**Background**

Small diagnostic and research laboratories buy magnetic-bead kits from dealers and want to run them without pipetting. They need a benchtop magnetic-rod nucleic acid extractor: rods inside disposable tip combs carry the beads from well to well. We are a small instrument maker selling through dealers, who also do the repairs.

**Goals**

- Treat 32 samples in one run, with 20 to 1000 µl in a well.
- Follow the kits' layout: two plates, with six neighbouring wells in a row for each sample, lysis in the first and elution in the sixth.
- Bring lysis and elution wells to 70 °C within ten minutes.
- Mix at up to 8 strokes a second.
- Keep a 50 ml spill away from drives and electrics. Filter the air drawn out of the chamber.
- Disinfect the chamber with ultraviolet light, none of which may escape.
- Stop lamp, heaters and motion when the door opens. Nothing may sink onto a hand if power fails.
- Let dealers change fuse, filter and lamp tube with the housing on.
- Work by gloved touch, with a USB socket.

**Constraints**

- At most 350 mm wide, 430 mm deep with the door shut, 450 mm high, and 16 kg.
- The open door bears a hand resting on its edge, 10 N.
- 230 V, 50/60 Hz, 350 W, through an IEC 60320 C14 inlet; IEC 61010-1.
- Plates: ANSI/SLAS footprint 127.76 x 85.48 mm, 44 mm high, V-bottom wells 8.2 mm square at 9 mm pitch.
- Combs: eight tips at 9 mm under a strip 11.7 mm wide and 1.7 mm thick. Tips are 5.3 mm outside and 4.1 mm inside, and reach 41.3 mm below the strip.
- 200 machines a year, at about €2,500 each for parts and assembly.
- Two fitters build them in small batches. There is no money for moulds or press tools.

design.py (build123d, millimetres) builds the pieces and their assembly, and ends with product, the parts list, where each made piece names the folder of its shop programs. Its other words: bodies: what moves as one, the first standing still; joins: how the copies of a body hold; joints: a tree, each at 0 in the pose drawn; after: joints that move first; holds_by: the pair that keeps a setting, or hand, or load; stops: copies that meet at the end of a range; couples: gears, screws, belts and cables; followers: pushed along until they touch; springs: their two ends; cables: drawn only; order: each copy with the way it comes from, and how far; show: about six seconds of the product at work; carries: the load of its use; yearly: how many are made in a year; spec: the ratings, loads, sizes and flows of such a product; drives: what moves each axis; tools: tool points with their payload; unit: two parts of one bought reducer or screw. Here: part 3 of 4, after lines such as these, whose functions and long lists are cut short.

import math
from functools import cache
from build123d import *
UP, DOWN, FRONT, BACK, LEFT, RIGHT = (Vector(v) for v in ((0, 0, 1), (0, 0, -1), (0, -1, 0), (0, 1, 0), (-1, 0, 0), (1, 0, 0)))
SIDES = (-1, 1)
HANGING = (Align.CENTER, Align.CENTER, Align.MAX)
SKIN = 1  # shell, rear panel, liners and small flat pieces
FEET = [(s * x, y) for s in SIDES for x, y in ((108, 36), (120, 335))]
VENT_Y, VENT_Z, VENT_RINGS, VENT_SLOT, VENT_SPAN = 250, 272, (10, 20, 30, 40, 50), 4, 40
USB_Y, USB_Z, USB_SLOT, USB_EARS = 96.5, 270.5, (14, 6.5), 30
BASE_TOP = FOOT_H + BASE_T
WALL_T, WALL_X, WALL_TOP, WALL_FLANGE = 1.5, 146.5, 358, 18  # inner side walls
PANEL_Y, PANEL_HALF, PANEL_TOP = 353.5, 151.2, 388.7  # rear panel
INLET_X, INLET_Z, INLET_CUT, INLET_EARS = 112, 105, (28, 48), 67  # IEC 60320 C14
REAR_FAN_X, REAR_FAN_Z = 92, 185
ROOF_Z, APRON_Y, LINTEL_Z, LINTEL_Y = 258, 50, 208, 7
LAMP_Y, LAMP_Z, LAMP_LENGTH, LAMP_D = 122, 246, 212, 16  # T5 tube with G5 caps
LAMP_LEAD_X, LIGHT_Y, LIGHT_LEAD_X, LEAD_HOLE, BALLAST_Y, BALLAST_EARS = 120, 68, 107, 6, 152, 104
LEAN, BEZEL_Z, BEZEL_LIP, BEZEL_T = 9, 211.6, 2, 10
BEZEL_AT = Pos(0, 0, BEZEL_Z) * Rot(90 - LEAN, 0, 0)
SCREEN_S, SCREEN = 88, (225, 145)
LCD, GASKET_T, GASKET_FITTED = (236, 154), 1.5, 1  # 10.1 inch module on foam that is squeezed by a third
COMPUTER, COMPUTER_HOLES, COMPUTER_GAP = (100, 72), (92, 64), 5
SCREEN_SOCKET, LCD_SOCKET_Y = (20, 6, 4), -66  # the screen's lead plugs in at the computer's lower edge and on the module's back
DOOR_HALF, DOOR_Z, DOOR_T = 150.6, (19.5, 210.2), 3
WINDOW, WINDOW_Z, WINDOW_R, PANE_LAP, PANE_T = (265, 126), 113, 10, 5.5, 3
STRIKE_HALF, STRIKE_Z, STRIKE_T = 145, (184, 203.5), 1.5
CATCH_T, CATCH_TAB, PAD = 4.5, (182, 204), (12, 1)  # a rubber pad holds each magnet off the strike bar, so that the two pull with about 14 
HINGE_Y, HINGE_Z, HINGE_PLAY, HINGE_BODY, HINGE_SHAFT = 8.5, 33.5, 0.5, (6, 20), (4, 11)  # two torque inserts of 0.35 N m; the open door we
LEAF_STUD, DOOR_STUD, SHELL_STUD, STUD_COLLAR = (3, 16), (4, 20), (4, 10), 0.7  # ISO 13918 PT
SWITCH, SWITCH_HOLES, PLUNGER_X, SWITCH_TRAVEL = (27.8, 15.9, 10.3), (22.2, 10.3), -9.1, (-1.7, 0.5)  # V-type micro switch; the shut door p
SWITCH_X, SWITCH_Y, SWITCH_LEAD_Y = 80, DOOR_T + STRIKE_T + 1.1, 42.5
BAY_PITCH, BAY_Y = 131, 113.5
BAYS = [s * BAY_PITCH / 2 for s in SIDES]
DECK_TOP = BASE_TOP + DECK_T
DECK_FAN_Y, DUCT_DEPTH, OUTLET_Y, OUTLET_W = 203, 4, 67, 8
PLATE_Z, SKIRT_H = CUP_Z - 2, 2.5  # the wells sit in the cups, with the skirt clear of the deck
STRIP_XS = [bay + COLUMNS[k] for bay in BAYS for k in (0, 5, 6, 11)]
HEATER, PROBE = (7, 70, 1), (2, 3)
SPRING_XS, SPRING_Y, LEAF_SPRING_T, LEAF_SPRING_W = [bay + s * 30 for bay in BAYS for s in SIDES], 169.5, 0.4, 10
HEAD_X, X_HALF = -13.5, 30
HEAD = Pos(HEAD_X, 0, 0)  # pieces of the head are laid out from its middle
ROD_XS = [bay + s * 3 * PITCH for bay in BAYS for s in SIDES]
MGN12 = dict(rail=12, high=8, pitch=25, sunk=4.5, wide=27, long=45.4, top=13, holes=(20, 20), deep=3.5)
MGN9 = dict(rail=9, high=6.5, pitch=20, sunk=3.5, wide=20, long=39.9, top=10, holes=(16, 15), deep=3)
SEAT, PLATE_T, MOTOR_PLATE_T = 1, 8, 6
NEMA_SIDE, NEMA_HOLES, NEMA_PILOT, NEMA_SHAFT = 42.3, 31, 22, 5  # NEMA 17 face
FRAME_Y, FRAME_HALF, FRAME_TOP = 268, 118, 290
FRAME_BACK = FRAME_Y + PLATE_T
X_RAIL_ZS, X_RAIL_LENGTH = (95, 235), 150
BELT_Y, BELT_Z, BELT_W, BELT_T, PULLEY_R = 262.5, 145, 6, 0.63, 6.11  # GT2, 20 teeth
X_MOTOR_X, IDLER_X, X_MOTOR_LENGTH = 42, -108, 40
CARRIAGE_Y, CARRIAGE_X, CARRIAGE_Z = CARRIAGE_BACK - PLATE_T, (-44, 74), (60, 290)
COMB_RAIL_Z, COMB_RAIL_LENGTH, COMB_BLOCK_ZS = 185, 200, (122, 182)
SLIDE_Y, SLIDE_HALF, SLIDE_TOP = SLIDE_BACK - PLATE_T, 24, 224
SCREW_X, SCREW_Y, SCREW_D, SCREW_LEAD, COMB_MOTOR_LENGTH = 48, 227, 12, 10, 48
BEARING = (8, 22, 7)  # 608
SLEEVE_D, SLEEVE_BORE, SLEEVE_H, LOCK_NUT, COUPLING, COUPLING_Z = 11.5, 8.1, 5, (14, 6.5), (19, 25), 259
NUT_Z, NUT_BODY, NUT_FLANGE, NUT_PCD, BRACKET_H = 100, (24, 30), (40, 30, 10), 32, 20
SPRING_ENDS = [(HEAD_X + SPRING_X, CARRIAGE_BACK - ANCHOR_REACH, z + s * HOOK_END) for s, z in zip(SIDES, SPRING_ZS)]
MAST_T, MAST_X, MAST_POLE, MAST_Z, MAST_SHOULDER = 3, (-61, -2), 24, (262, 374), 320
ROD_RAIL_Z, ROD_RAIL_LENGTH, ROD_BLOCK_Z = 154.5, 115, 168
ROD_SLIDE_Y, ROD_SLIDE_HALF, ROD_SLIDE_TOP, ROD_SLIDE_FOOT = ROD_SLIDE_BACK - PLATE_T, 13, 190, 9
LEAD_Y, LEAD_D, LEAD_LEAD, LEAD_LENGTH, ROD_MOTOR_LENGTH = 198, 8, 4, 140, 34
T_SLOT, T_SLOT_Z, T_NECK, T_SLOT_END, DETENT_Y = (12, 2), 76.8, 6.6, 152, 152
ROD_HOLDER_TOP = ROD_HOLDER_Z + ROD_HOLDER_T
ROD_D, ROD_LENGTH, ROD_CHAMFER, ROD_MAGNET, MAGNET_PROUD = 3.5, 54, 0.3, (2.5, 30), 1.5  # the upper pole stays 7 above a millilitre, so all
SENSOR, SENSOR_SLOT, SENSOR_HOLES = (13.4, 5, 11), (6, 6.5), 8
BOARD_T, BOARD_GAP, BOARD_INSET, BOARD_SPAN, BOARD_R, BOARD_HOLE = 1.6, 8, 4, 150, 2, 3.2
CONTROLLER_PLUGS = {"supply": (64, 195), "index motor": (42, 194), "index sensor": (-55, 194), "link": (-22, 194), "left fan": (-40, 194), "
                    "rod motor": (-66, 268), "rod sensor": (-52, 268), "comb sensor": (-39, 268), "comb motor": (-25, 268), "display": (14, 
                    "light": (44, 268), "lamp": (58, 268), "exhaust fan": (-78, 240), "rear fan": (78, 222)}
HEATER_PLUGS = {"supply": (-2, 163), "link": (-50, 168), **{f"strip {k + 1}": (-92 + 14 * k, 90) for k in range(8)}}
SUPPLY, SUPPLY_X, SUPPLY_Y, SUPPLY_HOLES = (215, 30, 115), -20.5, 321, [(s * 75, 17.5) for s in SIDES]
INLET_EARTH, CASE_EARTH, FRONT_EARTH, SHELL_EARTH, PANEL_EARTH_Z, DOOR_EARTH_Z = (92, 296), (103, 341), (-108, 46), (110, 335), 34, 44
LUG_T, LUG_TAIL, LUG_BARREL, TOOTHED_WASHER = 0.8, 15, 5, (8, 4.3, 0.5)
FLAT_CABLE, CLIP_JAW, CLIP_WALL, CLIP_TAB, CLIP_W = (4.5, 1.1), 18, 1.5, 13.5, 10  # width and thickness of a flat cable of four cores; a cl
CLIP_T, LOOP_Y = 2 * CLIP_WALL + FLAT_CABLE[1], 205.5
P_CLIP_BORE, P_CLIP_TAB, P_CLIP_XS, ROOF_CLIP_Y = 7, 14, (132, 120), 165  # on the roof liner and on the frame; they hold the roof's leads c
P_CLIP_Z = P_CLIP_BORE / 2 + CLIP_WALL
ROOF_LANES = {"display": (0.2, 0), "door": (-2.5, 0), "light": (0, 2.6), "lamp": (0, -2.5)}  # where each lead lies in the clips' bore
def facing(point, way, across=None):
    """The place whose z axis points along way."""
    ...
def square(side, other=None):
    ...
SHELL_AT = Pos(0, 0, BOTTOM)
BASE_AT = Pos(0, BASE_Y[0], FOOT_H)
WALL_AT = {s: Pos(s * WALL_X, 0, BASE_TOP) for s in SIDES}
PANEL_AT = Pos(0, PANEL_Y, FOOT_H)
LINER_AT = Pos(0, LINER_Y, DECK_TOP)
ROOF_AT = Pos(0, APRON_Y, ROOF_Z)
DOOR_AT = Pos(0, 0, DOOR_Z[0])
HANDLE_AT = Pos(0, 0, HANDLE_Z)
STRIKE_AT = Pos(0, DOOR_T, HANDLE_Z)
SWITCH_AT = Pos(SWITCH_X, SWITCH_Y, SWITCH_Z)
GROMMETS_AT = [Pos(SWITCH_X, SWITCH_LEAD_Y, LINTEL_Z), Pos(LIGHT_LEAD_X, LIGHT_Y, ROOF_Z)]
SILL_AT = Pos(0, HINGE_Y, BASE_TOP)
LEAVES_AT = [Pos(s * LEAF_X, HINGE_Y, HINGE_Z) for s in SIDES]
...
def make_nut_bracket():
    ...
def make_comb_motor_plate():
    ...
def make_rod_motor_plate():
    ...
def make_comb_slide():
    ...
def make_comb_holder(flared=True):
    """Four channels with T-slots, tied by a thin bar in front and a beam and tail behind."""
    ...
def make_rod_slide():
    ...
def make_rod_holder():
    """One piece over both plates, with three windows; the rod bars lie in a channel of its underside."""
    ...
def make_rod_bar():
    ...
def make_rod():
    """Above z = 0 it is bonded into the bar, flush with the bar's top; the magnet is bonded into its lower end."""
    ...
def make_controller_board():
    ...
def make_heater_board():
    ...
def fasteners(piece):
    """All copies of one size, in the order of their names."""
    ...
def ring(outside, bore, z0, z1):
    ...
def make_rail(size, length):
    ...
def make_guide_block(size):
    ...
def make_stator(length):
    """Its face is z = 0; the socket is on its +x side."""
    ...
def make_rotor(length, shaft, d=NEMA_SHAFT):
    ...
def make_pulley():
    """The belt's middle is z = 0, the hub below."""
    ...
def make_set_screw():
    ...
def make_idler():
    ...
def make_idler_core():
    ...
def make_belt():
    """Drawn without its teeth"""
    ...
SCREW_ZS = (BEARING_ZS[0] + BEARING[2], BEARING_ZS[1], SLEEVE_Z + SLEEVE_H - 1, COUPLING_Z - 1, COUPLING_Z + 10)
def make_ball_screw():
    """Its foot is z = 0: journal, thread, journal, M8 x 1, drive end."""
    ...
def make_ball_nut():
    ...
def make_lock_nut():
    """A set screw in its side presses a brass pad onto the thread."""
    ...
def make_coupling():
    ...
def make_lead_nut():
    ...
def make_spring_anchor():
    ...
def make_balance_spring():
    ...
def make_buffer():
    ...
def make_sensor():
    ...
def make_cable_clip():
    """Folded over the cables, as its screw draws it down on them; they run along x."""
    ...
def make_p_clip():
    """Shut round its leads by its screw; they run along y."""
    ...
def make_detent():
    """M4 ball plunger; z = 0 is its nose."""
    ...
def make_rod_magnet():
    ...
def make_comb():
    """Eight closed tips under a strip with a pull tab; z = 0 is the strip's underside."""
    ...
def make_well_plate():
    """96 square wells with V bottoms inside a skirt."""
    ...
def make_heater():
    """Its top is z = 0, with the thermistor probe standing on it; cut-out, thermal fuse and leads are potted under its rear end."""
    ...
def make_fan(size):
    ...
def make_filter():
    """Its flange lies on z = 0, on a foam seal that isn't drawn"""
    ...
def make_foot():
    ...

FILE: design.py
def make_supply():
    """Stands on its long side, terminals at the right end; their screws and its fan face the rear panel."""
    long, thick, high = SUPPLY
    with BuildPart() as part:
        block(-long / 2, long / 2, 0, thick, 0, high)
        block(long / 2 - 16, long / 2, thick - 14, thick, 2, high - 2, Mode.SUBTRACT)
        block(long / 2 - 14, long / 2 - 1, thick - 14, thick - 5, 8, high - 8)
        holes(Location(), [facing((-40, thick, high / 2), BACK)], 56, 0, -1.5)
        holes(Location(), [Pos(*spot) for spot in SUPPLY_HOLES], 4, 0, 5)
    return part.part


def make_inlet():
    """Its flange lies on z = 0: socket, fuse drawer and rocker."""
    with BuildPart() as part:
        with BuildSketch():
            RectangleRounded(INLET_CUT[0] + 4, INLET_EARS + 10, 4)
            with Locations(*[(0, s * INLET_EARS / 2) for s in SIDES]):
                Circle(1.7, mode=Mode.SUBTRACT)
        extrude(amount=3)
        with BuildSketch():
            RectangleRounded(INLET_CUT[0] - 0.6, INLET_CUT[1] - 0.6, 1.5)
        extrude(amount=-26)
        with BuildSketch(Plane.XY.offset(3)) as mouth:
            span(-12, 12, -22, -6)
            chamfer(mouth.vertices().group_by(Axis.Y)[-1], 4)
        extrude(amount=-17, mode=Mode.SUBTRACT)
        for x, y in ((-7, -16), (0, -12), (7, -16)):
            block(x - 1, x + 1, y - 2, y + 2, -14, 0)
        block(-11, 11, -3, 5, 3, 3.8)
        block(-9, 9, 9, 21, 3, 6)
    return part.part


def make_usb_socket():
    """USB type A; its ears lie on z = 0."""
    with BuildPart() as part:
        with BuildSketch():
            SlotCenterToCenter(USB_EARS, 9)
            with Locations(*[(s * USB_EARS / 2, 0) for s in SIDES]):
                Circle(1.5, mode=Mode.SUBTRACT)
        extrude(amount=-7)
        block(-10, 10, -5, 5, -26, 0)
        block(-8, 8, -4, 4, 0, 4.5)
        block(-6.25, 6.25, -2.55, 2.55, -5, 4.5, Mode.SUBTRACT)
        block(-5.5, 5.5, 0.2, 2, -5, 4)
    return part.part


def make_lamp():
    with BuildPart() as part:
        barrel(LAMP_D, -LAMP_LENGTH / 2, LAMP_LENGTH / 2)
        with Locations(*[(s * 2.375, 0) for s in SIDES]):
            barrel(2.3, -LAMP_LENGTH / 2 - 7, LAMP_LENGTH / 2 + 7)
    return part.part


def make_lamp_holder():
    """The lamp's end is x = 0, its axis z = 0; the pins go up the slot and are turned. A collar takes its leads through the sheet."""
    top = ROOF_Z - LAMP_Z
    with BuildPart() as part:
        block(0.2, 18, -10, 10, -9, top)
        with Locations((LAMP_LEAD_X - LAMP_LENGTH / 2, 0)):
            barrel(LEAD_HOLE - 0.4, top, top + 2 * SKIN)
        holes(Location(), [facing((0, 0, 0), RIGHT)], 7.1, 0, 7.3)
        block(0, 7.3, -1.3, 1.3, -9, 0, Mode.SUBTRACT)
        holes(Location(), [Pos(6, s * 6, top) for s in SIDES], 3, 0, -6)
    return part.part


def make_ballast():
    with BuildPart() as part:
        block(-45, 45, -15, 15, 0, 20)
        with BuildSketch():
            SlotCenterToCenter(BALLAST_EARS, 10)
            with Locations(*[(s * BALLAST_EARS / 2, 0) for s in SIDES]):
                Circle(1.7, mode=Mode.SUBTRACT)
        extrude(amount=2)
    return part.part


def make_light_strip():
    with BuildPart() as part:
        Box(200, 10, 3, align=HANGING)
    return part.part


def make_door_switch():
    """Hangs under z = 0."""
    long, deep, thick = SWITCH
    with BuildPart() as part:
        block(-long / 2, long / 2, 0, deep, -thick, 0)
        with Locations((PLUNGER_X, 0, -thick / 2)):
            block(-1.45, 1.45, 0, 2, -2.15, 2.15, Mode.SUBTRACT)
            block(-2.45, 2.45, 3 + SWITCH_TRAVEL[0], 4 + SWITCH_TRAVEL[1], -3.15, 3.15, Mode.SUBTRACT)
        holes(SWITCH_AT, SWITCH_SCREWS.places, 3.1, 0, -SWITCH_SCREWS.length)
    return part.part


def make_switch_plunger():
    """As the strike bar presses it in."""
    with BuildPart() as part:
        with Locations((PLUNGER_X, 0, -SWITCH[2] / 2)):
            block(-1.4, 1.4, DOOR_T + STRIKE_T - SWITCH_Y, 3, -2.1, 2.1)
            block(-2.4, 2.4, 3, 4, -3.1, 3.1)
    return part.part


def make_grommet():
    with BuildPart() as part:
        barrel(LEAD_HOLE, 0, SKIN)
        for z0, z1 in ((-1.5, 0), (SKIN, SKIN + 1.5)):
            barrel(9, z0, z1)
        barrel(4, -1.5, SKIN + 1.5, Mode.SUBTRACT)
    return part.part


def make_weld_stud(d, length):
    with BuildPart() as part:
        barrel(d + 1.5, 0, STUD_COLLAR)
        barrel(d, 0, length)
    return part.part


def make_hinge_insert():
    """The body of a torque insert; z = 0 is its outer end. Its knurl isn't drawn"""
    with BuildPart() as part:
        barrel(HINGE_BODY[0], -HINGE_BODY[1], 0)
        chamfer(part.edges().sort_by(Axis.Z)[0], 0.4)
        barrel(HINGE_SHAFT[0] + 0.06, 1 - HINGE_BODY[1], 0, Mode.SUBTRACT)
        barrel(HINGE_SHAFT[0] + 0.86, -4.03, -1.97, Mode.SUBTRACT)
    return part.part


def make_hinge_shaft():
    with BuildPart() as part:
        barrel(HINGE_SHAFT[0], 2 - HINGE_BODY[1], HINGE_SHAFT[1])
        chamfer(part.edges().sort_by(Axis.Z)[-1], 0.4)
        barrel(HINGE_SHAFT[0] + 0.8, -4, -2)
    return part.part


def make_door_pad():
    with BuildPart() as part:
        Cone(PAD[0] / 2 - PAD[1], PAD[0] / 2, PAD[1], align=HANGING)
    return part.part


def make_door_magnet():
    with BuildPart() as part:
        barrel(12, -CATCH_T, 0)
        barrel(3.4, -CATCH_T, 0, Mode.SUBTRACT)
        Cone(1.5, 3.56, 2.06, align=HANGING, mode=Mode.SUBTRACT)
    return part.part


def make_touch_panel():
    with BuildPart() as part:
        with BuildSketch():
            RectangleRounded(SCREEN[0] - 1.6, SCREEN[1] - 1.6, 1)
        extrude(amount=BEZEL_LIP + GASKET_FITTED - 0.3)
    return part.part


def make_lcd():
    with BuildPart() as part:
        with BuildSketch():
            RectangleRounded(*LCD, 3.5)
        extrude(amount=BEZEL_T - BEZEL_LIP - GASKET_FITTED)
        with Locations(*square(*COMPUTER_HOLES)):
            barrel(6, -COMPUTER_GAP, 0)
            barrel(3, -COMPUTER_GAP, 0, Mode.SUBTRACT)
        with Locations((0, LCD_SOCKET_Y)):
            Box(*SCREEN_SOCKET, align=(Align.CENTER, Align.MAX, Align.MAX))
    return part.part


def make_computer():
    with BuildPart() as part:
        with BuildSketch():
            RectangleRounded(*COMPUTER, 3)
            with Locations(*square(*COMPUTER_HOLES)):
                Circle(1.6, mode=Mode.SUBTRACT)
        extrude(amount=BOARD_T)
        for limits in ((-10, 10, -10, 10, 6), (16, 28, -8, 8, 3), (-50, -36, -7, 7, 8), (43, 50, -7, 7, 8)):
            block(*limits[:4], BOARD_T, limits[4])
        with Locations((0, COMPUTER[1] / 2, BOARD_T)):
            Box(*SCREEN_SOCKET, align=(Align.CENTER, Align.MAX, Align.MIN))
    return part.part


def make_ring_lug():
    with BuildPart() as part:
        barrel(9, 0, LUG_T)
        block(-2.5, 2.5, -9, 0, 0, LUG_T)
        block(-3, 3, -LUG_TAIL, -8, 0, LUG_BARREL)
        barrel(4.3, 0, LUG_T, Mode.SUBTRACT)
    return part.part


# ================================================================ Assembly
def rail_at(x, y, z, travel):
    return facing((x, y + SEAT, z), FRONT, travel)


def on_screw(z):
    return HEAD * Pos(SCREW_X, SCREW_Y, z)


PULLEY_AT = facing((X_MOTOR_X, BELT_Y, BELT_Z), FRONT, UP)
IDLER_AT = facing((IDLER_X, BELT_Y, BELT_Z), FRONT)
INLET_AT = facing((INLET_X, PANEL_Y + SKIN, INLET_Z), BACK, LEFT)

if __name__ == "__main__":
    gusset, post, strip, plate_spring = make_gusset(), make_post(), make_heating_strip(), make_plate_spring()
    clamp, leaf, flag, cap, stud = make_screen_clamp(), make_hinge_leaf(), make_flag(), make_bearing_cap(), make_weld_stud(*LEAF_STUD)
    bar, rod, magnet, comb, detent, well_plate = make_rod_bar(), make_rod(), make_rod_magnet(), make_comb(), make_detent(), make_well_plate()
    foot, heater, deck_fan, sensor, buffer, clip = make_foot(), make_heater(), make_fan(50), make_sensor(), make_buffer(), make_cable_clip()
    index_rail, block_12, anchor, lamp_holder, door_magnet = make_rail(MGN12, X_RAIL_LENGTH), make_guide_block(MGN12), make_spring_anchor(), make_lamp_holder(), make_door_magnet()
    inner_ring, outer_ring, spacer = ring(12.5, BEARING[0], 0, BEARING[2]), ring(BEARING[1], 12.6, 0, BEARING[2]), ring(6, 3.2, -BOARD_GAP - BOARD_T, -BOARD_T)
    hinge_insert, hinge_shaft, pad, lug, toothed_washer = make_hinge_insert(), make_hinge_shaft(), make_door_pad(), make_ring_lug(), ring(*TOOTHED_WASHER[:2], 0, TOOTHED_WASHER[2])
    assembly = Compound(children=[
        BASE_AT * make_base(),  # Base-1
        *[Pos(x, y, 0) * foot for x, y in FEET],  # Foot
        SHELL_AT * make_shell(),  # Shell-1
        WALL_AT[-1] * make_left_wall(),  # Left wall-1
        WALL_AT[1] * make_right_wall(),  # Right wall-1
        PANEL_AT * make_rear_panel(),  # Rear panel-1
        LINER_AT * make_back_liner(),  # Back liner-1
        GUARD_AT * make_splash_guard(),  # Splash guard-1
        ROOF_AT * make_roof_liner(),  # Roof liner-1
        BEZEL_AT * make_bezel(),  # Bezel-1
        SCREEN_AT * Pos(0, 0, -BEZEL_LIP) * make_screen_gasket(),  # Screen gasket-1
        SCREEN_AT * Pos(0, 0, -BEZEL_LIP - GASKET_FITTED) * make_touch_panel(),  # Touch panel-1
        SCREEN_AT * Pos(0, 0, -BEZEL_T) * make_lcd(),  # LCD module-1
        COMPUTER_AT * make_computer(),  # Display computer-1
        *[at * clamp for at in CLAMPS_AT],  # Screen clamp
        DOOR_AT * make_door_frame(),  # Door frame-1
        facing((0, DOOR_T, WINDOW_Z), BACK, RIGHT) * make_window(),  # Window-1
        HANDLE_AT * make_handle(),  # Handle-1
        STRIKE_AT * make_strike_bar(),  # Strike bar-1
        *[at * stud for at in STUDS_AT],  # Weld stud
        DOOR_STUD_AT * make_weld_stud(*DOOR_STUD),  # Door earth stud-1
        SHELL_STUD_AT * make_weld_stud(*SHELL_STUD),  # Shell earth stud-1
        *[at * leaf for at in LEAVES_AT],  # Hinge leaf
        *[at * hinge_insert for at in HINGES_AT],  # Hinge insert
        *[at * hinge_shaft for at in HINGES_AT],  # Hinge shaft
        SILL_AT * make_sill(),  # Sill-1
        *[at * pad for at in PADS_AT],  # Door pad
        *[at * Pos(0, 0, 0.2) * door_magnet for at in CATCH_SCREWS.places],  # Door magnet
        SWITCH_AT * make_door_switch(),  # Door switch-1
        SWITCH_AT * make_switch_plunger(),  # Switch plunger-1
        SWITCH_AT * make_switch_plate(),  # Switch plate-1
        *[at * make_grommet() for at in GROMMETS_AT],  # Grommet
        DECK_AT * make_deck(),  # Deck-1
        *[at * post for at in POSTS_AT],  # Post
        *[at * strip for at in STRIPS_AT],  # Heating strip
        *[at * heater for at in STRIPS_AT],  # Heater
        *[Pos(x, SPRING_Y, DECK_TOP) * plate_spring for x in SPRING_XS],  # Plate spring
        *[at * deck_fan for at in DECK_FANS_AT],  # Deck fan
        *[Pos(x, BAY_Y, PLATE_Z) * well_plate for x in BAYS],  # Well plate
        FRAME_AT * make_frame(),  # Frame-1
        *[at * gusset for at in GUSSETS_AT],  # Gusset
        *[rail_at(0, FRAME_Y, z, RIGHT) * index_rail for z in X_RAIL_ZS],  # Index rail
        *[rail_at(HEAD_X, FRAME_Y, z, RIGHT) * block_12 for z in X_RAIL_ZS],  # Index block
        X_MOTOR_AT * make_stator(X_MOTOR_LENGTH),  # Index stator-1
        X_MOTOR_AT * make_rotor(X_MOTOR_LENGTH, 18),  # Index rotor-1
        PULLEY_AT * make_pulley(),  # Pulley-1
        PULLEY_AT * facing((NEMA_SHAFT / 2 + 4.5, 0, -7.5), RIGHT) * make_set_screw(),  # Set screw-1
        IDLER_AT * make_idler(),  # Idler-1
        IDLER_AT * make_idler_core(),  # Idler core-1
        facing(((X_MOTOR_X + IDLER_X) / 2, BELT_Y, BELT_Z), FRONT, RIGHT) * make_belt(),  # Belt-1
        HEAD * CARRIAGE_AT * make_carriage(),  # Carriage-1
        HEAD * MAST_AT * make_mast(),  # Mast-1
        HEAD * BELT_BLOCK_AT * make_belt_block(),  # Belt block-1
        HEAD * BELT_PLATE_AT * make_belt_plate(),  # Belt plate-1
        HEAD * rail_at(0, CARRIAGE_Y, COMB_RAIL_Z, UP) * make_rail(MGN12, COMB_RAIL_LENGTH),  # Comb rail-1
        *[HEAD * rail_at(0, CARRIAGE_Y, z, UP) * block_12 for z in COMB_BLOCK_ZS],  # Comb block
        HEAD * HOUSINGS_AT[0] * make_foot_bearing_block(),  # Foot bearing block-1
        HEAD * HOUSINGS_AT[1] * make_top_bearing_block(),  # Top bearing block-1
        *[HEAD * at * cap for at in CAPS_AT],  # Bearing cap
        *[on_screw(z) * outer_ring for z in BEARING_ZS],  # Outer ring
        *[on_screw(z) * inner_ring for z in BEARING_ZS],  # Inner ring
        on_screw(BEARING_ZS[0]) * make_ball_screw(),  # Ball screw-1
        on_screw(NUT_Z) * make_ball_nut(),  # Ball nut-1
        on_screw(SLEEVE_Z) * make_bearing_sleeve(),  # Bearing sleeve-1
        on_screw(SLEEVE_Z + SLEEVE_H) * make_lock_nut(),  # Lock nut-1
        on_screw(COUPLING_Z) * make_coupling(),  # Coupling-1
        HEAD * COMB_MOTOR_PLATE_AT * make_comb_motor_plate(),  # Comb motor plate-1
        HEAD * COMB_MOTOR_AT * make_stator(COMB_MOTOR_LENGTH),  # Comb stator-1
        HEAD * COMB_MOTOR_AT * make_rotor(COMB_MOTOR_LENGTH, 24),  # Comb rotor-1
        HEAD * BRACKET_AT * make_nut_bracket(),  # Nut bracket-1
        *[HEAD * at * anchor for at in ANCHORS_AT],  # Spring anchor
        Pos(SPRING_ENDS[0]) * Rot(0, 0, 90) * make_balance_spring(),  # Balance spring-1
        HEAD * SLIDE_AT * make_comb_slide(),  # Comb slide-1
        HEAD * COMB_HOLDER_AT * make_comb_holder(),  # Comb holder-1
        *[HEAD * Pos(x, BAY_Y, T_SLOT_Z) * comb for x in ROD_XS],  # Tip comb
        *[HEAD * Pos(x, DETENT_Y, T_SLOT_Z + T_SLOT[1]) * detent for x in ROD_XS],  # Comb detent
        HEAD * rail_at(0, SLIDE_Y, ROD_RAIL_Z, UP) * make_rail(MGN9, ROD_RAIL_LENGTH),  # Rod rail-1
        HEAD * rail_at(0, SLIDE_Y, ROD_BLOCK_Z, UP) * make_guide_block(MGN9),  # Rod block-1
        HEAD * ROD_MOTOR_PLATE_AT * make_rod_motor_plate(),  # Rod motor plate-1
        HEAD * ROD_MOTOR_AT * make_stator(ROD_MOTOR_LENGTH),  # Rod stator-1
        HEAD * ROD_MOTOR_AT * make_rotor(ROD_MOTOR_LENGTH, LEAD_LENGTH, LEAD_D),  # Rod rotor-1
        HEAD * Pos(0, LEAD_Y, ROD_HOLDER_TOP) * make_lead_nut(),  # Lead nut-1
        HEAD * ROD_SLIDE_AT * make_rod_slide(),  # Rod slide-1
        HEAD * ROD_HOLDER_AT * make_rod_holder(),  # Rod holder-1
        *[HEAD * at * bar for at in BARS_AT],  # Rod bar
        *[HEAD * at * rod for at in RODS_AT],  # Rod
        *[HEAD * at * Pos(0, 0, -ROD_LENGTH) * magnet for at in RODS_AT],  # Rod magnet
        *[HEAD * at * flag for at in (X_FLAG_AT, COMB_FLAG_AT, ROD_FLAG_AT)],  # Flag
        *[at * sensor for at in (X_SENSOR_AT, HEAD * COMB_SENSOR_AT, HEAD * ROD_SENSOR_AT)],  # Home sensor
        *[at * buffer for at in (*X_BUFFERS_AT, *(HEAD * at for at in COMB_BUFFERS_AT + ROD_BUFFERS_AT))],  # Buffer
        *[at * clip for at in (FRAME_CLIP_AT, *(HEAD * at for at in (*MAST_CLIPS_AT, SLIDE_CLIP_AT)))],  # Cable clip
        *[at * make_p_clip() for at in P_CLIPS_AT],  # Loop clip

        CONTROLLER_AT * make_controller_board(),  # Controller board-1
        HEATER_BOARD_AT * make_heater_board(),  # Heater board-1
        *[at * spacer for at in CONTROLLER_SCREWS.places + HEATER_BOARD_SCREWS.places],  # Board spacer
        Pos(SUPPLY_X, SUPPLY_Y, BASE_TOP) * make_supply(),  # Power supply-1
        INLET_AT * make_inlet(),  # Mains inlet-1
        *[at * lug for at in LUGS_AT.values()],  # Earth lug
        *[land * toothed_washer for land, _ in EARTHS.values()],  # Toothed washer
        REAR_FAN_AT * make_fan(60),  # Rear fan-1
        EXHAUST_FAN_AT * make_fan(92),  # Exhaust fan-1
        DUCT_AT * make_exhaust_duct(),  # Exhaust duct-1
        FILTER_AT * make_filter(),  # Exhaust filter-1
        facing((-WALL_X, USB_Y, USB_Z), LEFT, FRONT) * make_usb_socket(),  # USB socket-1
        facing((0, LAMP_Y, LAMP_Z), RIGHT, BACK) * make_lamp(),  # UV lamp-1
        *[Pos(s * LAMP_LENGTH / 2, LAMP_Y, LAMP_Z) * Rot(0, 0, 90 - 90 * s) * lamp_holder for s in SIDES],  # Lamp holder
        Pos(0, BALLAST_Y, ROOF_Z + SKIN) * make_ballast(),  # Lamp ballast-1
        Pos(0, LIGHT_Y, ROOF_Z) * make_light_strip(),  # Light strip-1
        *fasteners("Button screw M3x10"),  # Button screw M3x10
        *fasteners("Button screw M3x5"),  # Button screw M3x5
        *fasteners("Button screw M3x6"),  # Button screw M3x6
        *fasteners("Button screw M3x8"),  # Button screw M3x8
        *fasteners("Button screw M4x12"),  # Button screw M4x12
        *fasteners("Button screw M4x20"),  # Button screw M4x20
        *fasteners("Button screw M4x35"),  # Button screw M4x35
        *fasteners("Button screw M4x8"),  # Button screw M4x8
        *fasteners("Cap screw M2.5x8"),  # Cap screw M2.5x8
        *fasteners("Cap screw M3x10"),  # Cap screw M3x10
        *fasteners("Cap screw M3x12"),  # Cap screw M3x12
        *fasteners("Cap screw M3x14"),  # Cap screw M3x14
        *fasteners("Cap screw M3x16"),  # Cap screw M3x16
        *fasteners("Cap screw M3x8"),  # Cap screw M3x8
        *fasteners("Cap screw M4x12"),  # Cap screw M4x12
        *fasteners("Cap screw M4x14"),  # Cap screw M4x14
        *fasteners("Cap screw M4x16"),  # Cap screw M4x16
        *fasteners("Cap screw M4x20"),  # Cap screw M4x20
        *fasteners("Cap screw M4x45"),  # Cap screw M4x45
        *fasteners("Cap screw M5x16"),  # Cap screw M5x16
        *fasteners("Clinch nut M3"),  # Clinch nut M3
        *fasteners("Countersunk screw M3x10"),  # Countersunk screw M3x10
        *fasteners("Countersunk screw M3x8"),  # Countersunk screw M3x8
        *fasteners("Countersunk screw M4x20"),  # Countersunk screw M4x20
        *fasteners("Dowel 3x10"),  # Dowel 3x10
        *fasteners("Dowel 4x10"),  # Dowel 4x10
        *fasteners("Insert M3x6"),  # Insert M3x6
        *fasteners("Insert M4x6"),  # Insert M4x6
        *fasteners("Nut M3"),  # Nut M3
        *fasteners("Nut M4"),  # Nut M4
        *fasteners("Nyloc nut M4"),  # Nyloc nut M4
        *fasteners("Stud M4x15"),  # Stud M4x15
        *fasteners("Washer M3"),  # Washer M3
        *fasteners("Washer M4"),  # Washer M4
        *fasteners("Washer M5"),  # Washer M5
    ])


# ================================================================ Harness
def lead(d, finish, *runs):
    """A lead along runs of (body, corner, corner, ...), with its corners rounded; from one run to the next it hangs in a free loop."""
    through = []
    for body, *corners in runs:
        points = [Vector(p) + Vector(HEAD_X * (body in HEAD_BODIES), 0, 0) for p in corners]
        ways = [(b - a).normalized() for a, b in zip(points, points[1:])]
        spots = [(points[0], ways[0])]
        for p, u, v in zip(points[1:], ways, ways[1:]):
            cut = 3.5 * d * math.tan(math.radians(u.get_angle(v) / 2))
            spots += [(p - u * cut, u), (p + v * cut, v)]
        spots.append((points[-1], ways[-1]))
        through += [[body, list(p), list(way)] for k, (p, way) in enumerate(spots) if not k or (p - spots[k - 1][0]).length > 0.3]
    return {"d": d, "finish": finish, "through": through}


def beside(corners, side):
    """The corners of a core that runs beside these; side points to it where they start."""
    points = [Vector(p) for p in corners]
    ways = [(b - a).normalized() for a, b in zip(points, points[1:])]
    shifts = [side]
    for u, v in zip(ways, ways[1:]):
        shifts.append(side - u * side.dot(u + v) / u.dot(u + v))
        side = shifts[-1] - v * shifts[-1].dot(v)
    return [p + shift for p, shift in zip(points, [*shifts, side])]


def twin(d, colours, side, *corners):
    """Two cores side by side on the frame; side points from the first to the second where they start."""
    return [lead(d, f"{colour} rubber", ("frame", *beside(corners, side * s * (d / 2 + 0.05)))) for s, colour in zip(SIDES, colours)]


def plug(plugs, name, y):
    """The last two corners of a lead that comes straight into a board's socket."""
    x, z = plugs[name]
    return (x, y, z), (x, FRAME_BACK + BOARD_GAP + BOARD_T, z)


def tail(name, k=0, reach=0):
    """Where a lead leaves an earth lug, or a point that lies reach further on."""
    return (LUGS_AT[name, k] * Pos(0, -LUG_TAIL - reach, LUG_BARREL / 2)).position


def in_clip(at, lane, *stations):
    """Points along a flat cable's lane through a clip."""
    return [(at * Pos(x, lane * FLAT_CABLE[0], CLIP_T / 2)).position for x in stations]


def head_cable(name, cores, lane, *runs):
    """The cores of a high-flex flat cable from the head to the controller. Its runs end and start in a clip by turns; the last goes on through the mast's shelf,
    from where the index loop rolls on a radius of 18."""
    x, (start, end), d = CONTROLLER_PLUGS[name][0], in_clip(FRAME_CLIP_AT, lane, -10, 0), FLAT_CABLE[1]
    runs = [*runs[:-1], (*runs[-1], *in_clip(MAST_CLIPS_AT[1], lane, 12, -30)), ("frame", start, (x, end.Y, end.Z), (x, 305, end.Z), *plug(CONTROLLER_PLUGS, name, 305))]
    sides = [BACK * d * (k - (cores - 1) / 2) for k in range(cores)]
    return [lead(d, "grey rubber", *[(body, *(beside(corners, side) if k % 2 else beside(corners[::-1], side)[::-1])) for k, (body, *corners) in enumerate(runs)]) for side in sides]


def rod_cable(name, cores, lane, *corners):
    """From the comb slide it first hangs in the lift loop, which rolls on a radius of 18; on its way to the shelf it twists by a quarter turn."""
    rising, shelf = in_clip(MAST_CLIPS_AT[0], lane - 1, 45, -10), in_clip(MAST_CLIPS_AT[1], lane, 0)[0]
    x = MAST_X[0] - FLAT_CABLE[0] * (3 - lane)
    over, behind = Vector(x, rising[0].Y, shelf.Z), Vector(x, shelf.Y, shelf.Z)
    return head_cable(name, cores, lane, ("comb slide", *corners, *in_clip(SLIDE_CLIP_AT, lane - 1, 12, -10)), ("carriage", *rising, over, over + BACK * 15), ("carriage", behind + FRONT * 15, behind))


def from_roof(name, front, back):
    """From y = front along the roof liner, through both P-clips, clear of the head, and at y = back across to the controller."""
    x, z = ROOF_LANES[name]
    first, second = ((at * Pos(x, -s * CLIP_W, P_CLIP_Z + z)).position for s, at in zip(SIDES, P_CLIPS_AT))
    return (first.X, front, first.Z), first, second, (second.X, back, second.Z), (CONTROLLER_PLUGS[name][0], back, second.Z + 3), *plug(CONTROLLER_PLUGS, name, back)


def strip_leads(k):
    """One lead for the heater, one for its thermistor."""
    x, lane, z = STRIP_XS[k], (-82, -70, -52, -32, 32, 52, 70, 82)[k], BASE_TOP + 2.1
    socket = plug(HEATER_PLUGS, f"strip {k + 1}", 300)
    bend = [(x, 238, z), (lane, 260, z)] if x != lane else []
    return twin(2, ("red", "white"), RIGHT, (x, BAY_Y + HEATER[1] / 2, z), *bend, (lane, 300, z), (lane, 300, 42), (socket[0][0], 300, 72), *socket)


INLET_BACK, TERMINAL_X, TERMINAL_Y = PANEL_Y + SKIN - 26, SUPPLY_X + SUPPLY[0] / 2 - 1, SUPPLY_Y + SUPPLY[1] - 9.5
MAINS_X, DC_X = TERMINAL_X + 9.5, TERMINAL_X + 12
DC = ("red", "black")
SOCKET = NEMA_SIDE / 2 + 6
ROOF_LEAD_Z = ROOF_Z + SKIN + P_CLIP_Z
COMPUTER_IN, COMPUTER_USB = ((COMPUTER_AT * Pos(s * COMPUTER[0] / 2, 0, 5)).position for s in (1, -1))
COMPUTER_OUT = [(COMPUTER_AT * Pos(0, COMPUTER[1] / 2 + reach, BOARD_T + SCREEN_SOCKET[2] / 2)).position for reach in (0, 6)]
LCD_IN = [(SCREEN_AT * Pos(0, LCD_SOCKET_Y + reach, -BEZEL_T - SCREEN_SOCKET[2] / 2)).position for reach in (6, 0)]
CABLES = [
    # The leads to the rear panel are sleeved, end in push-on receptacles, and have service loops, the earth's the longest: the panel lies down behind the machine with all of them on
    lead(2.5, "brown rubber", ("frame", (106, INLET_BACK, 122), (106, 308, 122), (106, 308, 225), (MAINS_X, 323.5, 225), (MAINS_X, 323.5, 122), (MAINS_X, TERMINAL_Y, 122), (TERMINAL_X, TERMINAL_Y, 122))),
    lead(2.5, "blue rubber", ("frame", (118, INLET_BACK, 112), (118, 302, 112), (118, 302, 212), (MAINS_X, 319, 212), (MAINS_X, 319, 112), (MAINS_X, TERMINAL_Y, 112), (TERMINAL_X, TERMINAL_Y, 112))),
    lead(2.5, "green rubber", ("frame", (INLET_X, INLET_BACK, 92), (INLET_X, 302, 92), (131, 302, 92), (131, 302, 200), (131, 320.5, 200), (131, 320.5, 45), (INLET_EARTH[0], 320.5, 45), tail("inlet", 0, 9.5), tail("inlet"))),
    lead(2.5, "green rubber", ("frame", tail("case"), tail("case", 0, 11), (CASE_EARTH[0], 315, 80), (MAINS_X, 315, 102), (MAINS_X, TERMINAL_Y, 102), (TERMINAL_X, TERMINAL_Y, 102))),
    lead(2, "green rubber", ("frame", (INLET_X - 3, INLET_BACK, 92), (INLET_X - 3, 320, 92), (INLET_X - 3, 320, 60), tail("panel", 0, 11), tail("panel"))),
    lead(2, "green rubber", ("frame", tail("case", 1), tail("case", 1, 17), tail("shell", 0, 10), tail("shell"))),
    lead(2, "green rubber", ("frame", tail("front"), tail("front", 0, 9), tail("front", 0, 9) + UP * 16, tail("front") + UP * 16), ("door", tail("door", 0, 8), tail("door"))),
    *twin(2.6, DC, UP, (TERMINAL_X, TERMINAL_Y, 70), (DC_X, TERMINAL_Y, 70), (DC_X, 305, 70), *plug(CONTROLLER_PLUGS, "supply", 305)),
    *twin(3, DC, UP, (TERMINAL_X, TERMINAL_Y, 52), (DC_X, TERMINAL_Y, 52), (DC_X, 306, 52), (HEATER_PLUGS["supply"][0], 306, 52), *plug(HEATER_PLUGS, "supply", 306)),
    lead(3, "grey rubber", ("frame", *plug(CONTROLLER_PLUGS, "link", 304)[::-1], *plug(HEATER_PLUGS, "link", 304))),
    *[core for k in range(len(STRIP_XS)) for core in strip_leads(k)],
    *[core for x, name in zip(BAYS, ("left fan", "right fan"))
      for core in twin(1.2, DC, RIGHT, (x, DECK_FAN_Y + 25, 38), (x, 312, 38), (x, 312, 50), (CONTROLLER_PLUGS[name][0], 312, 100), *plug(CONTROLLER_PLUGS, name, 312))],
    *twin(1.2, DC, UP, (-134, VENT_Y + 46, 240), (-134, 306, 240), *plug(CONTROLLER_PLUGS, "exhaust fan", 306)),
    *twin(1.2, DC, RIGHT, (REAR_FAN_X, 346, REAR_FAN_Z + 30), (REAR_FAN_X, 346, 300), (78, 322, 300), *plug(CONTROLLER_PLUGS, "rear fan", 322)),
    lead(3.5, "black rubber", ("frame", (X_MOTOR_X, 311, BELT_Z + SOCKET), *plug(CONTROLLER_PLUGS, "index motor", 311))),
    lead(2, "grey rubber", ("frame", (-55, 264, CARRIAGE_Z[0] - (SKIN + SENSOR[0]) / 2), (-55, 264, 36), (-55, 316, 36), *plug(CONTROLLER_PLUGS, "index sensor", 316))),
    *head_cable("comb motor", 4, -1.5, ("carriage", (SCREW_X - SOCKET, SCREW_Y, 339), (-30, SCREW_Y, 339), (-30, 292.25, 339))),
    *head_cable("comb sensor", 3, -0.5, ("carriage", (-SLIDE_HALF - (SKIN + SENSOR[0]) / 2, 244, 265), (-36.5, 244, 265), (-32, 244, 336), (-32, 287.75, 336))),
    *rod_cable("rod sensor", 3, 0.5, (-ROD_SLIDE_HALF - (SKIN + SENSOR[0]) / 2, 219, 211.5), (-35, 219, 211.5), (-35, 219, 248)),
    *rod_cable("rod motor", 4, 1.5, (-SOCKET, LEAD_Y, 259), (-38, LEAD_Y, 259), (-38, 208, 259)),
    lead(4, "grey rubber", ("frame", COMPUTER_IN, (P_CLIP_XS[0], COMPUTER_IN.Y, COMPUTER_IN.Z), *from_roof("display", COMPUTER_IN.Y, 316))),
    lead(3, "grey rubber", ("frame", *COMPUTER_OUT, *LCD_IN)),
    lead(4, "black rubber", ("frame", (26 - WALL_X, USB_Y, USB_Z), (-85, USB_Y, USB_Z), COMPUTER_USB + LEFT * 35, COMPUTER_USB)),
    *twin(1.4, ("black", "black"), RIGHT, (SWITCH_X, SWITCH_Y + SWITCH[1], 199), *[(SWITCH_X, SWITCH_LEAD_Y, z) for z in (199, ROOF_LEAD_Z)], *from_roof("door", SWITCH_LEAD_Y, 304)),
    *twin(1.4, DC, BACK, *[(x, LIGHT_Y, z) for x, z in ((97, ROOF_Z - 3), (97, 249), (LIGHT_LEAD_X, 249), (LIGHT_LEAD_X, ROOF_LEAD_Z + ROOF_LANES["light"][1]))], *from_roof("light", LIGHT_Y, 312)),
    *twin(1.6, DC, BACK, (45, BALLAST_Y - 8, 272), (100, BALLAST_Y - 8, ROOF_LEAD_Z + ROOF_LANES["lamp"][1]), *from_roof("lamp", BALLAST_Y - 8, 308)),
    *[core for s in SIDES for core in twin(1.6, ("white", "white"), RIGHT, (s * 30, BALLAST_Y - 15, 270), (s * 30, LAMP_Y, 270), (s * LAMP_LEAD_X, LAMP_Y, 270), (s * LAMP_LEAD_X, LAMP_Y, ROOF_Z + 2 * SKIN))],
]


# ================================================================ Order of assembly
def copies(piece, *numbers):
    return [f"{piece}-{n}" for n in numbers]


def count(piece, n):
    return copies(piece, *range(1, n + 1))


def put(names, way=None, travel=0):
    return {"put": [names] if isinstance(names, str) else names, **({"from": list(way), "travel": travel} if way else {})}


def fit(*patterns, back=False):
    """Each pattern's fasteners go in along their own axes, those of one direction in one step."""
    steps = []
    for p in patterns:
        ways = [tuple(round(c, 4) * (-1 if back else 1) for c in Plane(at).z_dir) for at in p.places]
        steps += [put([n for n, w in zip(p.names, ways) if w == way], way, p.length + 6) for way in dict.fromkeys(ways)]
    return steps


def group(name, *steps):
    return {"group": name, "steps": list(steps)}


def bearing(n):
    return [f"Inner ring-{n}", f"Outer ring-{n}"]


def earth(name):
    lugs = [f"Earth lug-{n}" for n, key in enumerate(LUGS_AT, 1) if key[0] == name]
    stack = (f"Toothed washer-{list(EARTHS).index(name) + 1}", *lugs, *EARTH_WASHERS[name].names, *EARTH_NUTS[name].names)
    return [put(copy, Plane(EARTHS[name][0]).z_dir, 25) for copy in stack]


OUT = Plane(BEZEL_AT).z_dir
ORDER = [
    put("Base-1"), *fit(BASE_STUDS, back=True), *fit(DECK_DOWELS), put(count("Foot", 4), DOWN, 25), *fit(FOOT_SCREWS), *earth("inlet"), *earth("case"), *earth("front"),
    # Deck, built and tested aside, set on its dowels and screwed from above
    group("deck", put("Deck-1"), put(count("Heating strip", 8), UP, 15), put(count("Heater", 8), DOWN, 15), put(count("Plate spring", 4), UP, 30), *fit(SPRING_SCREWS),
          put(count("Deck fan", 2), UP, 30), *fit(DECK_FAN_SCREWS), put("Splash guard-1", UP, 30), *fit(GUARD_SCREWS)),
    put("@deck", UP, 30), *fit(DECK_SCREWS), put(count("Post", 6), UP, 30), *fit(POST_SCREWS),
    # Frame and column index
    group("frame", put("Frame-1"), *fit(FRAME_DOWELS, back=True), put(count("Gusset", 2), BACK, 20), *fit(GUSSET_SCREWS),
          put(count("Index rail", 2), FRONT, 20), *fit(X_RAIL_SCREWS), put(count("Index block", 2), LEFT, 90),
          group("index motor", put(["Index stator-1", "Index rotor-1"]), put("Pulley-1", FRONT, 25), put("Set screw-1", UP, 10)), put("@index motor", BACK, 30), *fit(X_MOTOR_SCREWS),
          *fit(IDLER_WASHER), put(["Idler-1", "Idler core-1"], FRONT, 20),
          {"put": ["Belt-1"], "in_place": "wound"}, *fit(IDLER_SCREW),  # a closed belt, laid round the pulley and the loose idler, which is then screwed on; tensioned in the motor's slots
          put("Home sensor-1", FRONT, 20), *fit(X_SENSOR_SCREWS), put(copies("Buffer", 1, 2), FRONT, 20), *fit(X_BUFFER_SCREWS),
          put("Cable clip-1", UP, 20), *fit(FRAME_CLIP_SCREW), put("Loop clip-2", UP, 20), *fit(CORNER_CLIP_SCREW),
          put(count("Board spacer", 10), BACK, 20), put(["Controller board-1", "Heater board-1"], BACK, 50), *fit(CONTROLLER_SCREWS, HEATER_BOARD_SCREWS)),
    put("@frame", UP, 40), *fit(FRAME_SCREWS, GUSSET_FOOT_SCREWS),
    group("carriage", put("Carriage-1"), *fit(HOUSING_DOWELS, back=True), *fit(COMB_PLATE_DOWELS), put("Flag-1", DOWN, 10), *fit(X_FLAG_SCREWS),
          put("Belt block-1", BACK, 25), *fit(BELT_BLOCK_SCREWS),
          group("mast", put("Mast-1"), *fit(MAST_NUTS), put("Spring anchor-2", FRONT, 15), put("Cable clip-2", RIGHT, 15), put("Cable clip-3", UP, 15), *fit(MAST_CLIP_SCREWS)),
          put("@mast", UP, 40), *fit(MAST_SCREWS)),
    put("@carriage", FRONT, 60), *fit(X_BLOCK_SCREWS), put("Belt plate-1", UP, 15), *fit(BELT_PLATE_SCREWS),
    # Comb lift
    put("Comb rail-1", FRONT, 30), *fit(COMB_RAIL_SCREWS),
    group("ball screw", put(["Ball screw-1", "Ball nut-1"]), put("Nut bracket-1", UP, 175), *fit(NUT_SCREWS),
          group("top bearing", put("Top bearing block-1"), put(bearing(2), UP, 20), put(bearing(3), UP, 20), put("Bearing cap-2", UP, 10), *fit(CAP_SCREWS[1])), put("@top bearing", UP, 45),
          put("Bearing sleeve-1", UP, 30), put("Lock nut-1", UP, 25),
          group("foot bearing", put("Foot bearing block-1"), put(bearing(1), UP, 20), put("Bearing cap-1", UP, 10), *fit(CAP_SCREWS[0])), put("@foot bearing", DOWN, 20),
          put("Coupling-1", UP, 20), *fit(COUPLING_SCREWS)[:1]),
    put(count("Well plate", 2), UP, 40),  # plates and combs are really loaded by the user, through the door, with the head raised
    group("comb slide", put("Comb slide-1"), *fit(COMB_HOLDER_DOWELS, back=True), *fit(ROD_PLATE_DOWELS), put("Comb holder-1", DOWN, 15), *fit(COMB_HOLDER_SCREWS),
          put(count("Tip comb", 4), FRONT, 100), put(count("Comb detent", 4), UP, 15), put("Flag-2", LEFT, 10), *fit(COMB_FLAG_SCREWS),
          put(count("Comb block", 2), BACK, 15), *fit(COMB_BLOCK_SCREWS)),
    put("Buffer-3", FRONT, 20), put(COMB_BUFFER_SCREWS.names[:1], FRONT, 14), put("@comb slide", UP, 260), put("Buffer-4", FRONT, 20), put(COMB_BUFFER_SCREWS.names[1:], FRONT, 14),
    {"put": ["@ball screw"], "path": [[0, -15, 0], [0, 0, 240]]}, *fit(HOUSING_SCREWS, BRACKET_SCREWS), put("Spring anchor-1", LEFT, 15),
    put("Home sensor-2", FRONT, 20), *fit(COMB_SENSOR_SCREWS),
    put("Balance spring-1", FRONT, 45),  # hooked over the upper anchor, then stretched to the lower one
    # Rod lift
    put("Rod rail-1", FRONT, 25), *fit(ROD_RAIL_SCREWS), put("Buffer-5", FRONT, 20), put(ROD_BUFFER_SCREWS.names[:1], FRONT, 14),
    *[group(f"rod bar {n}", put(f"Rod bar-{n}"), *(put(copies(piece, *range(8 * n - 7, 8 * n + 1)), DOWN, 15) for piece in ("Rod", "Rod magnet"))) for n in range(1, 5)],
    group("rod head", put("Rod holder-1"), *(put(f"@rod bar {n}", DOWN, 15) for n in range(1, 5)), *fit(BAR_SCREWS),
          group("rod slide", put("Rod slide-1"), *fit(ROD_HOLDER_DOWELS, back=True), put("Flag-3", LEFT, 10), *fit(ROD_FLAG_SCREWS), put("Rod block-1", BACK, 15), *fit(ROD_BLOCK_SCREWS)),
          put("@rod slide", UP, 15), *fit(ROD_HOLDER_SCREWS)),
    put("@rod head", UP, 160), put("Buffer-6", FRONT, 20), put(ROD_BUFFER_SCREWS.names[1:], FRONT, 14), put("Home sensor-3", FRONT, 20), *fit(ROD_SENSOR_SCREWS),
    group("rod motor", put(["Rod stator-1", "Rod rotor-1", "Lead nut-1"]), put("Rod motor plate-1", DOWN, 150), *fit(ROD_MOTOR_SCREWS), put("Cable clip-4", LEFT, 15), *fit(SLIDE_CLIP_SCREW)),
    put("@rod motor", UP, 150), *fit(ROD_PLATE_SCREWS, LEAD_NUT_SCREWS),
    group("comb motor", put(["Comb stator-1", "Comb rotor-1"]), put("Comb motor plate-1", DOWN, 35), *fit(COMB_MOTOR_SCREWS)),
    put("@comb motor", UP, 30), *fit(COMB_PLATE_SCREWS), *fit(COUPLING_SCREWS)[1:],
    put("Power supply-1", BACK, 40), *fit(SUPPLY_SCREWS),
    # Door and sill, built aside; they really go on with the door open, which is shut once the chamber stands
    group("sill", put("Sill-1"), *(put([f"Hinge insert-{n}", f"Hinge shaft-{n}"], RIGHT * s, 35) for n, s in enumerate(SIDES, 1)), *(put(f"Hinge leaf-{n}", RIGHT * s, 15) for n, s in enumerate(SIDES, 1))),
    group("door", put("Door frame-1"), put([*count("Weld stud", 6), "Door earth stud-1"], BACK, 25), put("Window-1", BACK, 15), put("Handle-1", FRONT, 15), put("Strike bar-1", BACK, 15), *fit(HANDLE_SCREWS),
          put(count("Door pad", 2), BACK, 10), put("@sill", BACK, 25), *fit(LEAF_NUTS), *earth("door")),
    put("@door", FRONT, 40), *fit(SILL_SCREWS),
    # Chamber, built aside and lowered over the mechanism
    group("left wall", put("Left wall-1"), put(WALL_NUTS.names[:3], UP, 6), put(PANEL_NUTS.names[:3], FRONT, 6), put(CATCH_NUTS.names[:1], BACK, 6),
          put("USB socket-1", RIGHT, 30), *fit(USB_SCREWS)),
    group("duct", put("Exhaust duct-1"), *fit(EXHAUST_INSERTS, FILTER_INSERTS)),
    group("right wall", put("Right wall-1"), put(WALL_NUTS.names[3:], UP, 6), put(PANEL_NUTS.names[3:], FRONT, 6), put(CATCH_NUTS.names[1:], BACK, 6)),
    group("back liner", put("Back liner-1"), *fit(LINER_NUTS)),
    group("roof", put("Roof liner-1"), *fit(ROOF_NUTS, BALLAST_NUTS, SWITCH_NUTS, ROOF_CLIP_NUT), put(count("Lamp holder", 2), DOWN, 25), *fit(LAMP_SCREWS),
          {"put": ["UV lamp-1"], "turn": {"at": [0, LAMP_Y, LAMP_Z], "axis": [1, 0, 0], "angle": 90}, "from": list(DOWN), "travel": 30},
          put("Lamp ballast-1", UP, 25), *fit(BALLAST_SCREWS), put("Light strip-1", DOWN, 20), put(count("Grommet", 2), DOWN, 10), put("Loop clip-1", UP, 20), *fit(ROOF_CLIP_SCREW),
          put("Switch plate-1", DOWN, 15), *fit(SWITCH_PLATE_WASHERS, SWITCH_PLATE_SCREWS), put(["Door switch-1", "Switch plunger-1"], DOWN, 15), *fit(SWITCH_WASHERS, SWITCH_SCREWS)),

    group("chamber", put("@left wall"), put("@back liner", RIGHT, 30), put("@roof", RIGHT, 30), put("@right wall", RIGHT, 30), *fit(LINER_SCREWS, ROOF_SCREWS),
          put("Exhaust fan-1", RIGHT, 30), put("@duct", RIGHT, 50), *fit(EXHAUST_SCREWS), put("Exhaust filter-1", FRONT, 25), *fit(FILTER_SCREWS),
          put(count("Door magnet", 2), FRONT, 10), *fit(CATCH_SCREWS)),
    put("@chamber", UP, 350), *fit(WALL_SCREWS),
    group("bezel", put("Bezel-1"), put("Screen gasket-1", -OUT, 15), put(["LCD module-1", "Touch panel-1"], -OUT, 20), put(count("Screen clamp", 4), -OUT, 10), *fit(CLAMP_SCREWS),
          put("Display computer-1", -OUT, 15), *fit(COMPUTER_SCREWS)),
    put("@bezel", OUT, 40), *fit(BEZEL_SCREWS),
    group("shell", put("Shell-1"), put("Shell earth stud-1", DOWN, 15)),
    put("@shell", BACK, 370), *fit(SHELL_SCREWS), *earth("shell"),
    group("rear panel", put("Rear panel-1"), *fit(PANEL_STUD, back=True), *earth("panel"),
          put("Mains inlet-1", BACK, 35), *fit(INLET_SCREWS, INLET_NUTS), put("Rear fan-1", FRONT, 20), *fit(REAR_FAN_SCREWS, REAR_FAN_NUTS)),
    put("@rear panel", BACK, 40), *fit(PANEL_SCREWS),
]


# ================================================================ Product
def made(name, material, finish, **more):
    return {name: {"folder": name.lower().replace(" ", "_"), "material": material, "finish": finish, **more}}


def bought(name, finish, grams, **more):
    return {"bought": name, "finish": finish, "grams": grams, **more}


def thread(d, start, end, male=False, pitch=None):
    return {"male": male, "d": d, "pitch": pitch or THREADS[d][0], "from": list(start), "to": list(end)}


def tapped(d, spots, z0, z1):
    return [thread(d, (x, y, z0), (x, y, z1)) for x, y in spots]


def weld_stud(size, finish, grams, material):
    return bought("weld stud ISO 13918 PT M{}x{}".format(*size), finish, grams, material=material, threads=[thread(size[0], (0, 0, STUD_COLLAR), (0, 0, size[1]), male=True)])


def held_by(body):
    return [name for p in PATTERNS if p.body == body for name in p.names]


def turning(name, on_body, at, axis):
    return {"name": name, "type": "hinge", "on": on_body, "moves": name, "at": list(at), "axis": list(axis)}


ALLOY, SHEET_ALLOY, STEEL, STAINLESS, SPRING_STEEL = "aluminium 6061-T6", "aluminium 5052-H32", "steel DC01", "stainless steel 304", "stainless spring steel 301"
LAMINATE, SPRING_WIRE_STEEL = "phenolic laminate", "spring steel"
SILVER, WHITE, DARK = "aluminium", "#fbfbfb paint", "#3c3c3e paint"
INDEX_MOTOR = "stepper motor NEMA 17, 40 mm, 0.4 N m, 1.5 A"
COMB_MOTOR = "stepper motor NEMA 17, 48 mm, 0.5 N m, 1.7 A"
ROD_MOTOR = "lead screw stepper motor NEMA 17, 34 mm, 0.3 N m, 1.3 A, with Tr8x4 screw and acetal nut"
INDEX_GUIDE, COMB_GUIDE, ROD_GUIDE = "linear guide MGN12H, 150 rail", "linear guide MGN12H, 200 rail, two blocks", "linear guide MGN9H, 115 rail"
BALL_SCREW, IDLER, DISPLAY = "ball screw 12 x 10, ends machined, with flanged nut", "GT2 idler, 20 teeth, two ball bearings", "10.1 inch touch display 5 V 4 W"
MICRO_SWITCH, TORQUE_HINGE = "micro switch V type 250 V 5 A", "torque hinge insert 0.35 N m, knurled body 6 x 20, knurled shaft 4"
MOTOR_FACE = tapped(3, square(NEMA_HOLES), 0, -4.5)
BLOCK_12, BLOCK_9 = (tapped(3, square(*size["holes"]), size["top"], size["top"] - size["deep"]) for size in (MGN12, MGN9))
X_RANGE = [-X_HALF - HEAD_X, X_HALF - HEAD_X]
SCREW_AXIS, LEAD_AXIS = (HEAD_X + SCREW_X, SCREW_Y, NUT_Z), (HEAD_X, LEAD_Y, ROD_HOLDER_TOP)

product = {
    "name": "Automated nucleic acid extractor, 32 samples",
    "yearly": 200,
    "pieces": {
        **made("Shell", STEEL, WHITE), **made("Rear panel", STEEL, WHITE), **made("Bezel", ALLOY, "#bdbdbd paint"),
        **made("Base", SHEET_ALLOY, DARK), **made("Left wall", SHEET_ALLOY, DARK), **made("Right wall", SHEET_ALLOY, DARK),
        **made("Back liner", SHEET_ALLOY, DARK), **made("Roof liner", SHEET_ALLOY, DARK), **made("Splash guard", SHEET_ALLOY, DARK), **made("Exhaust duct", "PA12", "grey plastic"),
        **made("Screen gasket", "foam", "black foam"), **made("Screen clamp", STAINLESS, "stainless steel"),
        **made("Door frame", ALLOY, "#101010 paint"), **made("Window", "PC", "#484848 clear"), **made("Handle", ALLOY, SILVER), **made("Strike bar", STEEL, "zinc steel"),
        **made("Hinge leaf", ALLOY, DARK), **made("Sill", ALLOY, DARK), **made("Switch plate", SHEET_ALLOY, DARK),
        **made("Deck", LAMINATE, "#3c3c3e plastic"), **made("Post", ALLOY, DARK), **made("Heating strip", ALLOY, SILVER),
        **made("Plate spring", SPRING_STEEL, "stainless steel", flexible=True),
        **made("Frame", ALLOY, SILVER), **made("Gusset", ALLOY, SILVER), **made("Carriage", ALLOY, SILVER), **made("Belt block", ALLOY, SILVER),
        **made("Belt plate", STAINLESS, "stainless steel"), **made("Flag", STAINLESS, "stainless steel"),
        **made("Foot bearing block", ALLOY, SILVER), **made("Top bearing block", ALLOY, SILVER),
        **made("Bearing cap", STAINLESS, "stainless steel"), **made("Bearing sleeve", "stainless steel 303", "stainless steel"),
        **made("Nut bracket", ALLOY, SILVER), **made("Comb motor plate", ALLOY, SILVER), **made("Rod motor plate", ALLOY, SILVER),
        **made("Comb slide", ALLOY, SILVER), **made("Comb holder", ALLOY, "#6a6a6c aluminium"), **made("Rod slide", ALLOY, SILVER), **made("Rod holder", ALLOY, SILVER),
        **made("Rod bar", ALLOY, SILVER), **made("Rod", "stainless steel 316", "stainless steel"),
        **made("Balance spring", SPRING_WIRE_STEEL, "zinc steel"), **made("Mast", SHEET_ALLOY, SILVER),
        **made("Controller board", "FR4", "green plastic"), **made("Heater board", "FR4", "green plastic"),
        "Foot": bought("rubber foot 30 x 20 with steel washer", "black rubber", 15),
        "Touch panel": bought(DISPLAY, "#eef0ee plastic", 130, material="glass"),
        "LCD module": bought(DISPLAY, "black plastic", 300, threads=tapped(3, square(*COMPUTER_HOLES), -COMPUTER_GAP, 0)),
        "Display computer": bought("single-board computer 5 V 3 W with USB host", "green plastic", 60),
        "Weld stud": weld_stud(LEAF_STUD, SILVER, 0.3, SHEET_ALLOY), "Door earth stud": weld_stud(DOOR_STUD, SILVER, 0.7, SHEET_ALLOY),
        "Shell earth stud": weld_stud(SHELL_STUD, "copper", 1.1, "mild steel S235"),
        "Hinge insert": bought(TORQUE_HINGE, "steel", 2.5), "Hinge shaft": bought(TORQUE_HINGE, "steel", 3), "Door pad": {"bought": "FOOT {}x{}".format(*PAD)},
        "Door magnet": bought("countersunk pot magnet 12 x 4.5", "nickel", 3),
        "Door switch": bought(MICRO_SWITCH, "black plastic", 7), "Switch plunger": bought(MICRO_SWITCH, "red plastic", 0.2),
        "Grommet": bought("rubber grommet 6 x 4 for 1 mm sheet", "black rubber", 0.2, material="rubber"),
        "Heater": bought("ceramic heating plate 24 V 25 W with NTC thermistor probe, self-resetting 135 C thermostat cut-out and 150 C thermal fuse", "white plastic", 3),
        "Deck fan": bought("fan 50 x 10, 24 V 1.5 W", "black plastic", 18),
        "Rear fan": bought("fan 60 x 15, 24 V 2 W", "black plastic", 35),
        "Exhaust fan": bought("fan 92 x 25, 24 V 3 W", "black plastic", 90),
        "Exhaust filter": bought("HEPA filter cassette H13, 32 x 150 x 16, with sealing flange", "white plastic", 25),
        "Well plate": bought("96 deep-well plate 2.2 ml, V bottom", "#707070 plastic", 85, material="PP", prop=True),
        "Tip comb": bought("eight-tip comb", "#808080 plastic", 4, material="PP"),
        "Comb detent": bought("ball plunger M4x9", "stainless steel", 0.6, threads=[thread(4, (0, 0, 0), (0, 0, 9), male=True)]),
        "Rod magnet": bought("neodymium rod magnet N48SH 2.5 x 30, 150 C", "nickel", 1.1),
        "Index rail": bought(INDEX_GUIDE, "steel", 98), "Index block": bought(INDEX_GUIDE, "steel", 54, threads=BLOCK_12),
        "Comb rail": bought(COMB_GUIDE, "steel", 130), "Comb block": bought(COMB_GUIDE, "steel", 54, threads=BLOCK_12),
        "Rod rail": bought(ROD_GUIDE, "steel", 44), "Rod block": bought(ROD_GUIDE, "steel", 26, threads=BLOCK_9),
        "Index stator": bought(INDEX_MOTOR, "blackened steel", 215, threads=MOTOR_FACE), "Index rotor": bought(INDEX_MOTOR, "steel", 65),
        "Comb stator": bought(COMB_MOTOR, "blackened steel", 275, threads=MOTOR_FACE), "Comb rotor": bought(COMB_MOTOR, "steel", 85),
        "Rod stator": bought(ROD_MOTOR, "blackened steel", 175, threads=MOTOR_FACE), "Rod rotor": bought(ROD_MOTOR, "steel", 95), "Lead nut": bought(ROD_MOTOR, "black plastic", 2),
        "Pulley": bought("GT2 pulley, 20 teeth, 5 bore", "aluminium", 6, threads=[thread(3, (NEMA_SHAFT / 2, 0, -7.5), (8, 0, -7.5))]), "Set screw": {"bought": "ISO4026 M3x5"},
        "Idler": bought(IDLER, "aluminium", 3), "Idler core": bought(IDLER, "steel", 2),
        "Belt": bought("toothed belt GT2 340 x 6, closed", "black rubber", 3, material="rubber"),
        "Ball screw": bought(BALL_SCREW, "steel", 145, threads=[thread(8, (0, 0, SCREW_ZS[2] - BEARING_ZS[0]), (0, 0, SCREW_ZS[3] - BEARING_ZS[0]), male=True, pitch=1)]),
        "Ball nut": bought(BALL_SCREW, "steel", 135),
        "Outer ring": {"bought": "BEARING 608"}, "Inner ring": {"bought": "BEARING 608"},
        "Lock nut": bought("bearing lock nut RN8, M8 x 1, with set screw", "blackened steel", 7, threads=[thread(8, (0, 0, 0), (0, 0, LOCK_NUT[1]), pitch=1)]),
